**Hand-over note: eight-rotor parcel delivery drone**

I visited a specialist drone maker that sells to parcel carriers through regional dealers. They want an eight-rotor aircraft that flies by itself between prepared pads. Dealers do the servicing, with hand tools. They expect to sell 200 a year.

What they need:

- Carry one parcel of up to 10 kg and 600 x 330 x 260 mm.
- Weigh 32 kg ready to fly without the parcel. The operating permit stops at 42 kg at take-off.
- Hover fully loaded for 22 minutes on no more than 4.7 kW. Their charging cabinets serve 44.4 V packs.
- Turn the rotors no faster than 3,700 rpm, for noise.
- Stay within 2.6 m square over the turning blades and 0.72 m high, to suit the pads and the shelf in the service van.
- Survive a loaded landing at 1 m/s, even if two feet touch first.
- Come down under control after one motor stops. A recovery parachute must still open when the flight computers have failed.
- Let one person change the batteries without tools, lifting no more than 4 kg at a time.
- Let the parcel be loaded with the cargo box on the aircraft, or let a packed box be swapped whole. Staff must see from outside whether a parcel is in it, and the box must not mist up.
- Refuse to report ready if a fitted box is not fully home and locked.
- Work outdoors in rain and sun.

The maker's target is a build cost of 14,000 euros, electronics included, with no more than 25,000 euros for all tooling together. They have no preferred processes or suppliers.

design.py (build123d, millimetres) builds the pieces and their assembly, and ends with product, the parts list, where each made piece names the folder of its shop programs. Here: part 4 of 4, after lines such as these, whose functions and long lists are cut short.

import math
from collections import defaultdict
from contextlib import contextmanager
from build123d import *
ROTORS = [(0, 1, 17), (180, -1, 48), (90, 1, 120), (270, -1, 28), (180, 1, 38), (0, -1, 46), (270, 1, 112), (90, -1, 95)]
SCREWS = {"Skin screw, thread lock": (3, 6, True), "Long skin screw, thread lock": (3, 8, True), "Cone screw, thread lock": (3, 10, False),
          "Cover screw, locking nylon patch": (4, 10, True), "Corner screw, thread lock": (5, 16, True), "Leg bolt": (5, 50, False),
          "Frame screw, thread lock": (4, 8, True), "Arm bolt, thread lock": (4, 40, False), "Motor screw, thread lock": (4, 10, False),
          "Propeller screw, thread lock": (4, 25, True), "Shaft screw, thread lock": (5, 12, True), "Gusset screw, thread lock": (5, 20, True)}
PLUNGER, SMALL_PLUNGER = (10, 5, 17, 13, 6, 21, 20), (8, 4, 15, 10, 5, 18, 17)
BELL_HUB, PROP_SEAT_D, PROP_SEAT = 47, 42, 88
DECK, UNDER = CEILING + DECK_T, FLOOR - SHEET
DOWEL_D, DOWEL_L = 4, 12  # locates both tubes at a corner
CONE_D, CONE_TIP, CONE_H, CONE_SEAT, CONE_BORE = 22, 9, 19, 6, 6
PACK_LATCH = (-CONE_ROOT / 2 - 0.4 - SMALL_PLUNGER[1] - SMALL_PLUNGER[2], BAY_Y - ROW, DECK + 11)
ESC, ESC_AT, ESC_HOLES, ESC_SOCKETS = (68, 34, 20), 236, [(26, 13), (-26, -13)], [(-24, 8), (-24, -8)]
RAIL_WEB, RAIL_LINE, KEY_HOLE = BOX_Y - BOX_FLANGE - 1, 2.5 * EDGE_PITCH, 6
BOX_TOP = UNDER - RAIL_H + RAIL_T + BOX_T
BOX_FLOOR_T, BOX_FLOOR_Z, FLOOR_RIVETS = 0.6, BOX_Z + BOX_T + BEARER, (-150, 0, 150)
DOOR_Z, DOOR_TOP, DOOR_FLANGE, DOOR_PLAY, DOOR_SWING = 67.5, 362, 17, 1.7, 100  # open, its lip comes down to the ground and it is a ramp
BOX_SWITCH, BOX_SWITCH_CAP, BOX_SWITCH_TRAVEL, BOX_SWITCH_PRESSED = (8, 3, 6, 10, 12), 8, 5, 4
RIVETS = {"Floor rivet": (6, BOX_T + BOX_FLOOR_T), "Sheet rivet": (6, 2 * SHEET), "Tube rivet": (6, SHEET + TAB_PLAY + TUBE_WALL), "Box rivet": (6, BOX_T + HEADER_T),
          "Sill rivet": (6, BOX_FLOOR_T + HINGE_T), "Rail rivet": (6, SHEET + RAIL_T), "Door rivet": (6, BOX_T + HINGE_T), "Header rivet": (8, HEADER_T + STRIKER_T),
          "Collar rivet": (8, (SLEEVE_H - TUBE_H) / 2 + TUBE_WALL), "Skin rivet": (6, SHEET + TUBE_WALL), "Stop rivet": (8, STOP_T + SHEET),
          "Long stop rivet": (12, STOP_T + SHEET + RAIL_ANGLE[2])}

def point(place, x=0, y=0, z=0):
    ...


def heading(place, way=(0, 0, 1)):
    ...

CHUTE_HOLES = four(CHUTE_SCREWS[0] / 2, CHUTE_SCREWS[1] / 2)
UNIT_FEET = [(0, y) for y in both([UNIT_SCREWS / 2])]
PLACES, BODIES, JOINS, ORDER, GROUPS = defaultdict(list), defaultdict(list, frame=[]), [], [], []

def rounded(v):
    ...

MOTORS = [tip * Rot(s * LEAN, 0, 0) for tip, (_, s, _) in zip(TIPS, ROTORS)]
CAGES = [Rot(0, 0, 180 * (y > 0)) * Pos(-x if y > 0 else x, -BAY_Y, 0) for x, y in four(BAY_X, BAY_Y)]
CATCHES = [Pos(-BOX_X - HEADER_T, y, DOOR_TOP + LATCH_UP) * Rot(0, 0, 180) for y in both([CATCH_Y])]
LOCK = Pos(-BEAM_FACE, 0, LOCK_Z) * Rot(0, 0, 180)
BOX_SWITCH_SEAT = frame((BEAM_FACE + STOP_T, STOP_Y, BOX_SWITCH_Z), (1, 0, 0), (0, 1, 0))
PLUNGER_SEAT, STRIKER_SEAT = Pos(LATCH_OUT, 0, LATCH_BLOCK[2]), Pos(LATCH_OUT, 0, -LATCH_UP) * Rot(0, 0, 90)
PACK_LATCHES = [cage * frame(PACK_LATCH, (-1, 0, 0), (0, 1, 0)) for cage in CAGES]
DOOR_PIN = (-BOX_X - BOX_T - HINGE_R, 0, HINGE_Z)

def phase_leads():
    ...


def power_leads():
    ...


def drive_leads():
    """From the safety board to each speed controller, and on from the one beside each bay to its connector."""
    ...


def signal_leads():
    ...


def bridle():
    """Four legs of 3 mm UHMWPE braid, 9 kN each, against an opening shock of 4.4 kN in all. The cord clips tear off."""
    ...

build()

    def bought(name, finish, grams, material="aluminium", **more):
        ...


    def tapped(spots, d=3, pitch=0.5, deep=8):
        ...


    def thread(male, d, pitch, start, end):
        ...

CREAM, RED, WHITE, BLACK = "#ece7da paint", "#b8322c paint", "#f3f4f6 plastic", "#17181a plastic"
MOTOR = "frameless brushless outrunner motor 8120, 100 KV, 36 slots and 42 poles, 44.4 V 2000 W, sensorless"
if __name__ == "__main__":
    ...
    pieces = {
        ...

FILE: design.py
        "Wave washer": bought("wave spring washer for bearing 6901, 23.6 x 19.6 x 0.3, 35 N", "bright steel", 0.32, "spring steel", flexible=True),
        "Dowel": {"bought": f"ISO2338 {DOWEL_D}x{DOWEL_L}", "finish": "stainless steel"},
        "Stator": bought(MOTOR, "copper", 235, "electrical steel and copper"),
        "Magnet ring": bought(MOTOR, "chrome", 110, "steel and neodymium"),
        "Bearing outer ring": {"bought": "BEARING 6901"}, "Bearing inner ring": {"bought": "BEARING 6901"},
        "Anticlockwise propeller": bought("carbon propeller 30 x 10.5 inch, CCW", "#f4f4f6 paint", 100, "carbon fibre"),
        "Clockwise propeller": bought("carbon propeller 30 x 10.5 inch, CW", "#f4f4f6 paint", 100, "carbon fibre"),
        "Speed controller": bought("potted brushless speed controller ESC 12S 80 A, two CAN buses and an enable input", "black paint", 105, threads=tapped(ESC_HOLES)),
        "Flight battery": bought("drop-in lithium-ion battery pack 12S 44.4 V 13.5 Ah, with BMS, two-way output switch, thermistor and 100 A fuse", WHITE, 3150, "lithium cells",
                                 threads=[{"male": False, "d": SMALL_PLUNGER[0], "pitch": 1, "from": list(PACK_LATCH), "to": [-CONE_D / 2 - 1, *PACK_LATCH[1:]]}]),
        "Bay connector": bought("blind-mate battery bay connector 100 A, floating spring contacts, two for data", WHITE, 60, "PBT-GF30 V0"),
        "Phase plug": bought("4 mm bullet plug in its sleeve, 60 A", "black plastic", 1.8, "brass"), "Signal plug": bought("keyed latching cable plug", "#e9e4d4 plastic", 0.5, "PA6 V0"),
        "Controller plug": bought("XT60PW board connector with its plug, 60 A", "#e8c21a plastic", 8, "PA6 V0"),
        "Battery plug": bought("XT90PW board connector with its plug, 90 A", "#e8c21a plastic", 16, "PA6 V0"),
        "Flight controller": bought("cased flight controller with three IMUs and two barometers, two CAN buses, two supply inputs 5 V 3 W", "#d96a1e paint", 75),
        "Converter": bought("DC-DC converter 18 to 60 V in, 5 V 8 A out", "black paint", 45, threads=tapped(UNIT_FEET)),
        "Vision computer": bought("vision computer module 5 V 15 W", "black paint", 130, threads=tapped(UNIT_FEET)),
        "Modem": bought("5G modem 5 V 5 W", "#5a5e66 paint", 60, threads=tapped(UNIT_FEET)),
        "RTK receiver": bought("dual-antenna RTK GNSS receiver 5 V 2 W", "#5a5e66 paint", 50, threads=tapped(UNIT_FEET)),
        "GNSS antenna": bought("helical GNSS antenna, M10 bulkhead", BLACK, 20, "ABS", threads=[thread(True, 10, 0.75, 0, -9)]),
        "Compass": bought("compass and patch antenna puck 5 V", BLACK, 30, "ABS"),
        "Stub antenna": bought("5G stub antenna with knuckle, M6 bulkhead", BLACK, 14, "TPE", threads=[thread(True, 6, 0.75, 0, 7)]),
        "Stereo camera": bought("stereo camera module 5 V 2 W", BLACK, 28), "Rangefinder": bought("laser rangefinder module 5 V 0.5 W", BLACK, 6, "ABS"),
        "Parachute": bought("packed parachute 12 m2 with gas ejector", "#d8541e plastic", 1200, "nylon", threads=tapped(CHUTE_HOLES, 4, 0.7)),
        "Release pad": bought("self-adhesive hook-and-loop pad 15 x 15, both halves, parts at 25 N", "black fabric", 0.2, "fabric"),
        "Arming switch": bought("sealed latching arming and stop switch, two-pole changeover, M16", BLACK, 18, "PA6", threads=[thread(True, 16, 1, 0, -12)]),
        "Switch nut": bought("panel nut M16 x 1", "nickel", 2.4, "brass", threads=[thread(False, 16, 1, 0, 2.5)]),
        "Post nut": bought("panel nut M10 x 0.75", "nickel", 0.8, "brass", threads=[thread(False, 10, 0.75, 0, 2)]),
        "Antenna nut": bought("panel nut M6 x 0.75", "nickel", 0.45, "brass", threads=[thread(False, 6, 0.75, 0, 2)]),
        "Bridle eye, thread lock": bought("small forged eye bolt M5, class 8.8, yellow zinc", "#c9a23a paint", 8, "steel C45", threads=[thread(True, 5, 0.8, 0, -14)]),
        "Cord clip": bought("self-adhesive cord clip", BLACK, 1, "PA6"),
        "Window trim": bought("EPDM edge trim for 1 mm sheet", "black rubber", 2.5, "rubber", flexible=True),
        "Status lamp": bought("wired LED 3 mm, 5 V, with its resistor", "#27402e plastic", 0.04, "epoxy"),
        "Board standoff": bought("hexagon standoff M3 x 10, female-female, 5.5 across flats, brass", "brass", 1.7, "brass", threads=[thread(False, 3, 0.5, 0, 10)]),
        "Tray standoff": bought("male-female hexagon standoff M3 x 25 + 6, 5.5 across flats, brass", "brass", 5.6, "brass", threads=[thread(True, 3, 0.5, -0.75, -6), thread(False, 3, 0.5, 25, 19)]),
        "Clinch standoff": {"bought": "STANDOFF M3x8"},
        "Lead grommet": bought("push-in rubber grommet for a 16 mm hole, bore 12, 0.8 mm panel", "black rubber", 0.9, "rubber", flexible=True),
        "Small grommet": bought("push-in rubber grommet for an 8 mm hole, bore 5, 1 mm panel", "black rubber", 0.3, "rubber", flexible=True),
        "Sill leaf": bought("aluminium stop hinge 42, stops at 100 degrees", "aluminium", 7), "Door leaf": bought("aluminium stop hinge 42, stops at 100 degrees", "aluminium", 6),
        "Cover washer": {"bought": "ISO7089 M4", "finish": "stainless steel"},
        "Shaft washer": bought("heavy washer DIN 7349 M5, 5.3 x 15 x 2, zinc steel", "zinc steel", 2.4, "mild steel"),
        "Clinch nut": {"bought": "CLINCH M4"}, "Small clinch nut": {"bought": "CLINCH M3"}, "Lock nut": {"bought": "ISO7040 M5"},
        **{name: bought(f"dome-head aluminium blind rivet 3.2 x {length}, set in {grip:g} mm", "aluminium", 0.3, set=True) for name, (length, grip) in RIVETS.items()},
        **{name: {"bought": f"ISO{7380 if button else 4762} M{d}x{length}", "finish": "stainless steel"} for name, (d, length, button) in SCREWS.items()},
    }
    for name, piece in pieces.items():
        if "folder" in piece:
            piece["folder"] = piece["folder"] or name.lower().replace(" ", "_")
    numbers, packs, doors_free = range(1, len(ROTORS) + 1), range(1, len(CAGES) + 1), {"catch 1": PLUNGER[1], "catch 2": PLUNGER[1]}
    spin = lambda degrees: {f"rotor {k}": degrees for k in numbers}
    pull = lambda name, on, seat, size: {"name": name, "type": "slide", "on": on, "moves": name, "at": rounded(point(seat)), "axis": rounded(heading(seat)), "range": [0, size[1]]}

    # Supply: four packs of 44.4 V 13.5 Ah, each through its bay connector, an 8 AWG pair and an XT90 plug to the bus of the distribution board; 123 A in all in loaded hover, 90 A a pack at full power.
    # A pack's own switch closes only when its button is pressed and all four are seated, so an empty bay is dead. It is the main switch and opens on a fault; the packs are charged off the aircraft.
    # Each motor: an 80 A speed controller, fed by a 12 AWG pair and an XT60 plug (45 A at peak), and three 12 AWG phase leads through its arm with bullet plugs that pass the grommet.
    # The controllers read the rotors' angle from the back-EMF: there are no encoders or brakes. Slowing rotors charge the packs, 5 A a pack at most for under a second.
    # 5 V: three converters on fused feeds. Two each feed the safety board and, through its fuses, both flight controllers and the receiver; the third feeds computer, modem and vision unit.
    # Data: two CAN buses cross on the safety board, and each reaches both flight controllers, all eight drives, the packs, the computer and the receiver. Either flight controller flies alone.
    # Sensors: antennas by coax to the RTK receiver; a compass to each flight controller; camera, rangefinder and status lamps by one cable to the vision computer.
    # The 5G antenna's coax runs in that cable's sleeve and on to the modem
    # Box: the lock's switch (pin down) and the box switch (box at its stops) lie in series on one plug of the safety board, which reports ready only while both are closed.
    # Stop: one pole of the arming switch carries the enable line to all eight drives; the other parts the igniter from its supply and shorts it. The crew arms with the rotors at rest, and the
    # ground link starts and stops them, once the pad's release button has been pressed. In flight the safety board's processor, or both flight controllers together, drop the enable line and then fire the parachute, from the board's own store if need be.
    product = {
        "name": "eight-rotor parcel delivery drone",
        "yearly": 200,
        "pieces": pieces,
        "bodies": BODIES,
        "joins": JOINS,
        "joints": [
            *[{"name": f"rotor {k}", "type": "hinge", "on": "frame", "moves": f"rotor {k}", "at": rounded(point(motor, z=PROP_SEAT)), "axis": rounded(heading(motor))} for k, motor in zip(numbers, MOTORS)],
            *[{"name": f"pack {k}", "type": "slide", "on": "frame", "moves": f"pack {k}", "at": rounded(point(cage, z=DECK)), "axis": [0, 0, 1], "range": [0, 260], "comes_out": True,
               "after": {f"pack latch {k}": SMALL_PLUNGER[1]}, "holds_by": [f"Pack latch pin-{k}", f"Guide cone-{k}"]} for k, cage in zip(packs, CAGES)],
            *[pull(f"pack latch {k}", f"pack {k}", seat, SMALL_PLUNGER) for k, seat in zip(packs, PACK_LATCHES)],
            pull("box lock", "frame", LOCK * PLUNGER_SEAT, PLUNGER),
            {"name": "box", "type": "slide", "on": "frame", "moves": "box", "at": [0, RAIL_WEB, BOX_TOP], "axis": [-1, 0, 0], "range": [0, 680], "comes_out": True,
             "after": {"box lock": PLUNGER[1], "rotor 6": 46}, "holds_by": ["Box lock pin-1", "Striker-4"]},
            {"name": "box switch", "type": "slide", "on": "frame", "moves": "box switch", "at": rounded(point(BOX_SWITCH_SEAT)), "axis": [1, 0, 0],
             "range": [-BOX_SWITCH_PRESSED, BOX_SWITCH_TRAVEL - BOX_SWITCH_PRESSED]},
            *[pull(f"catch {k}", "box", catch * PLUNGER_SEAT, PLUNGER) for k, catch in enumerate(CATCHES, 1)],
            {"name": "door", "type": "hinge", "on": "box", "moves": "door", "at": DOOR_PIN, "axis": [0, -1, 0], "range": [0, DOOR_SWING], "after": doors_free, "holds_by": ["Door catch pin-1", "Striker-2"]},
        ],
        "stops": [{"joint": "door", "at": DOOR_SWING, "between": ["Door leaf-1", "Sill leaf-1"]}, {"joint": "door", "at": 0, "between": ["Box door-1", "Box side-1"]},
                  {"joint": "box", "at": 0, "between": ["Box wall-1", "Box stop-1"]}, *[{"joint": f"pack {k}", "at": 0, "between": [f"Flight battery-{k}", "Deck-1"]} for k in packs]],
        "followers": [{"joint": "box switch", "between": ["Box switch plunger-1", "Box wall-1"], "toward": -1}],
        "drives": [{"joint": f"rotor {k}", "by": [f"Stator-{k}", f"Magnet ring-{k}"], "rated": 2.2, "peak": 4.5, "speed": 3700 * 6} for k in numbers],
        "tools": [{"on": "Box floor-1", "at": [0, 0, BOX_FLOOR_Z + BOX_FLOOR_T], "payload_kg": 10}],
        "carries": [{"on": ["Box floor-1"], "newtons": 100}],
        "balances": True,
        "cables": phase_leads() + power_leads() + drive_leads() + signal_leads() + bridle(),
        "order": ORDER,
        "show": [{"move": {**doors_free, "pack latch 4": SMALL_PLUNGER[1]}, "seconds": 0.3}, {"move": {"door": DOOR_SWING, "pack 4": 160}, "seconds": 1}, {"move": {"door": 0, "pack 4": 0}, "seconds": 1},
                 {"move": {"catch 1": 0, "catch 2": 0, "pack latch 4": 0}, "seconds": 0.3}, {"move": spin(1800), "seconds": 3.5, "steady": True}],
        "spec": {"grams": 32000, "volts": 44.4, "watts": 4700, "run_hours": 0.37, "use": "aircraft, outdoor", "rpm": 3700},
    }
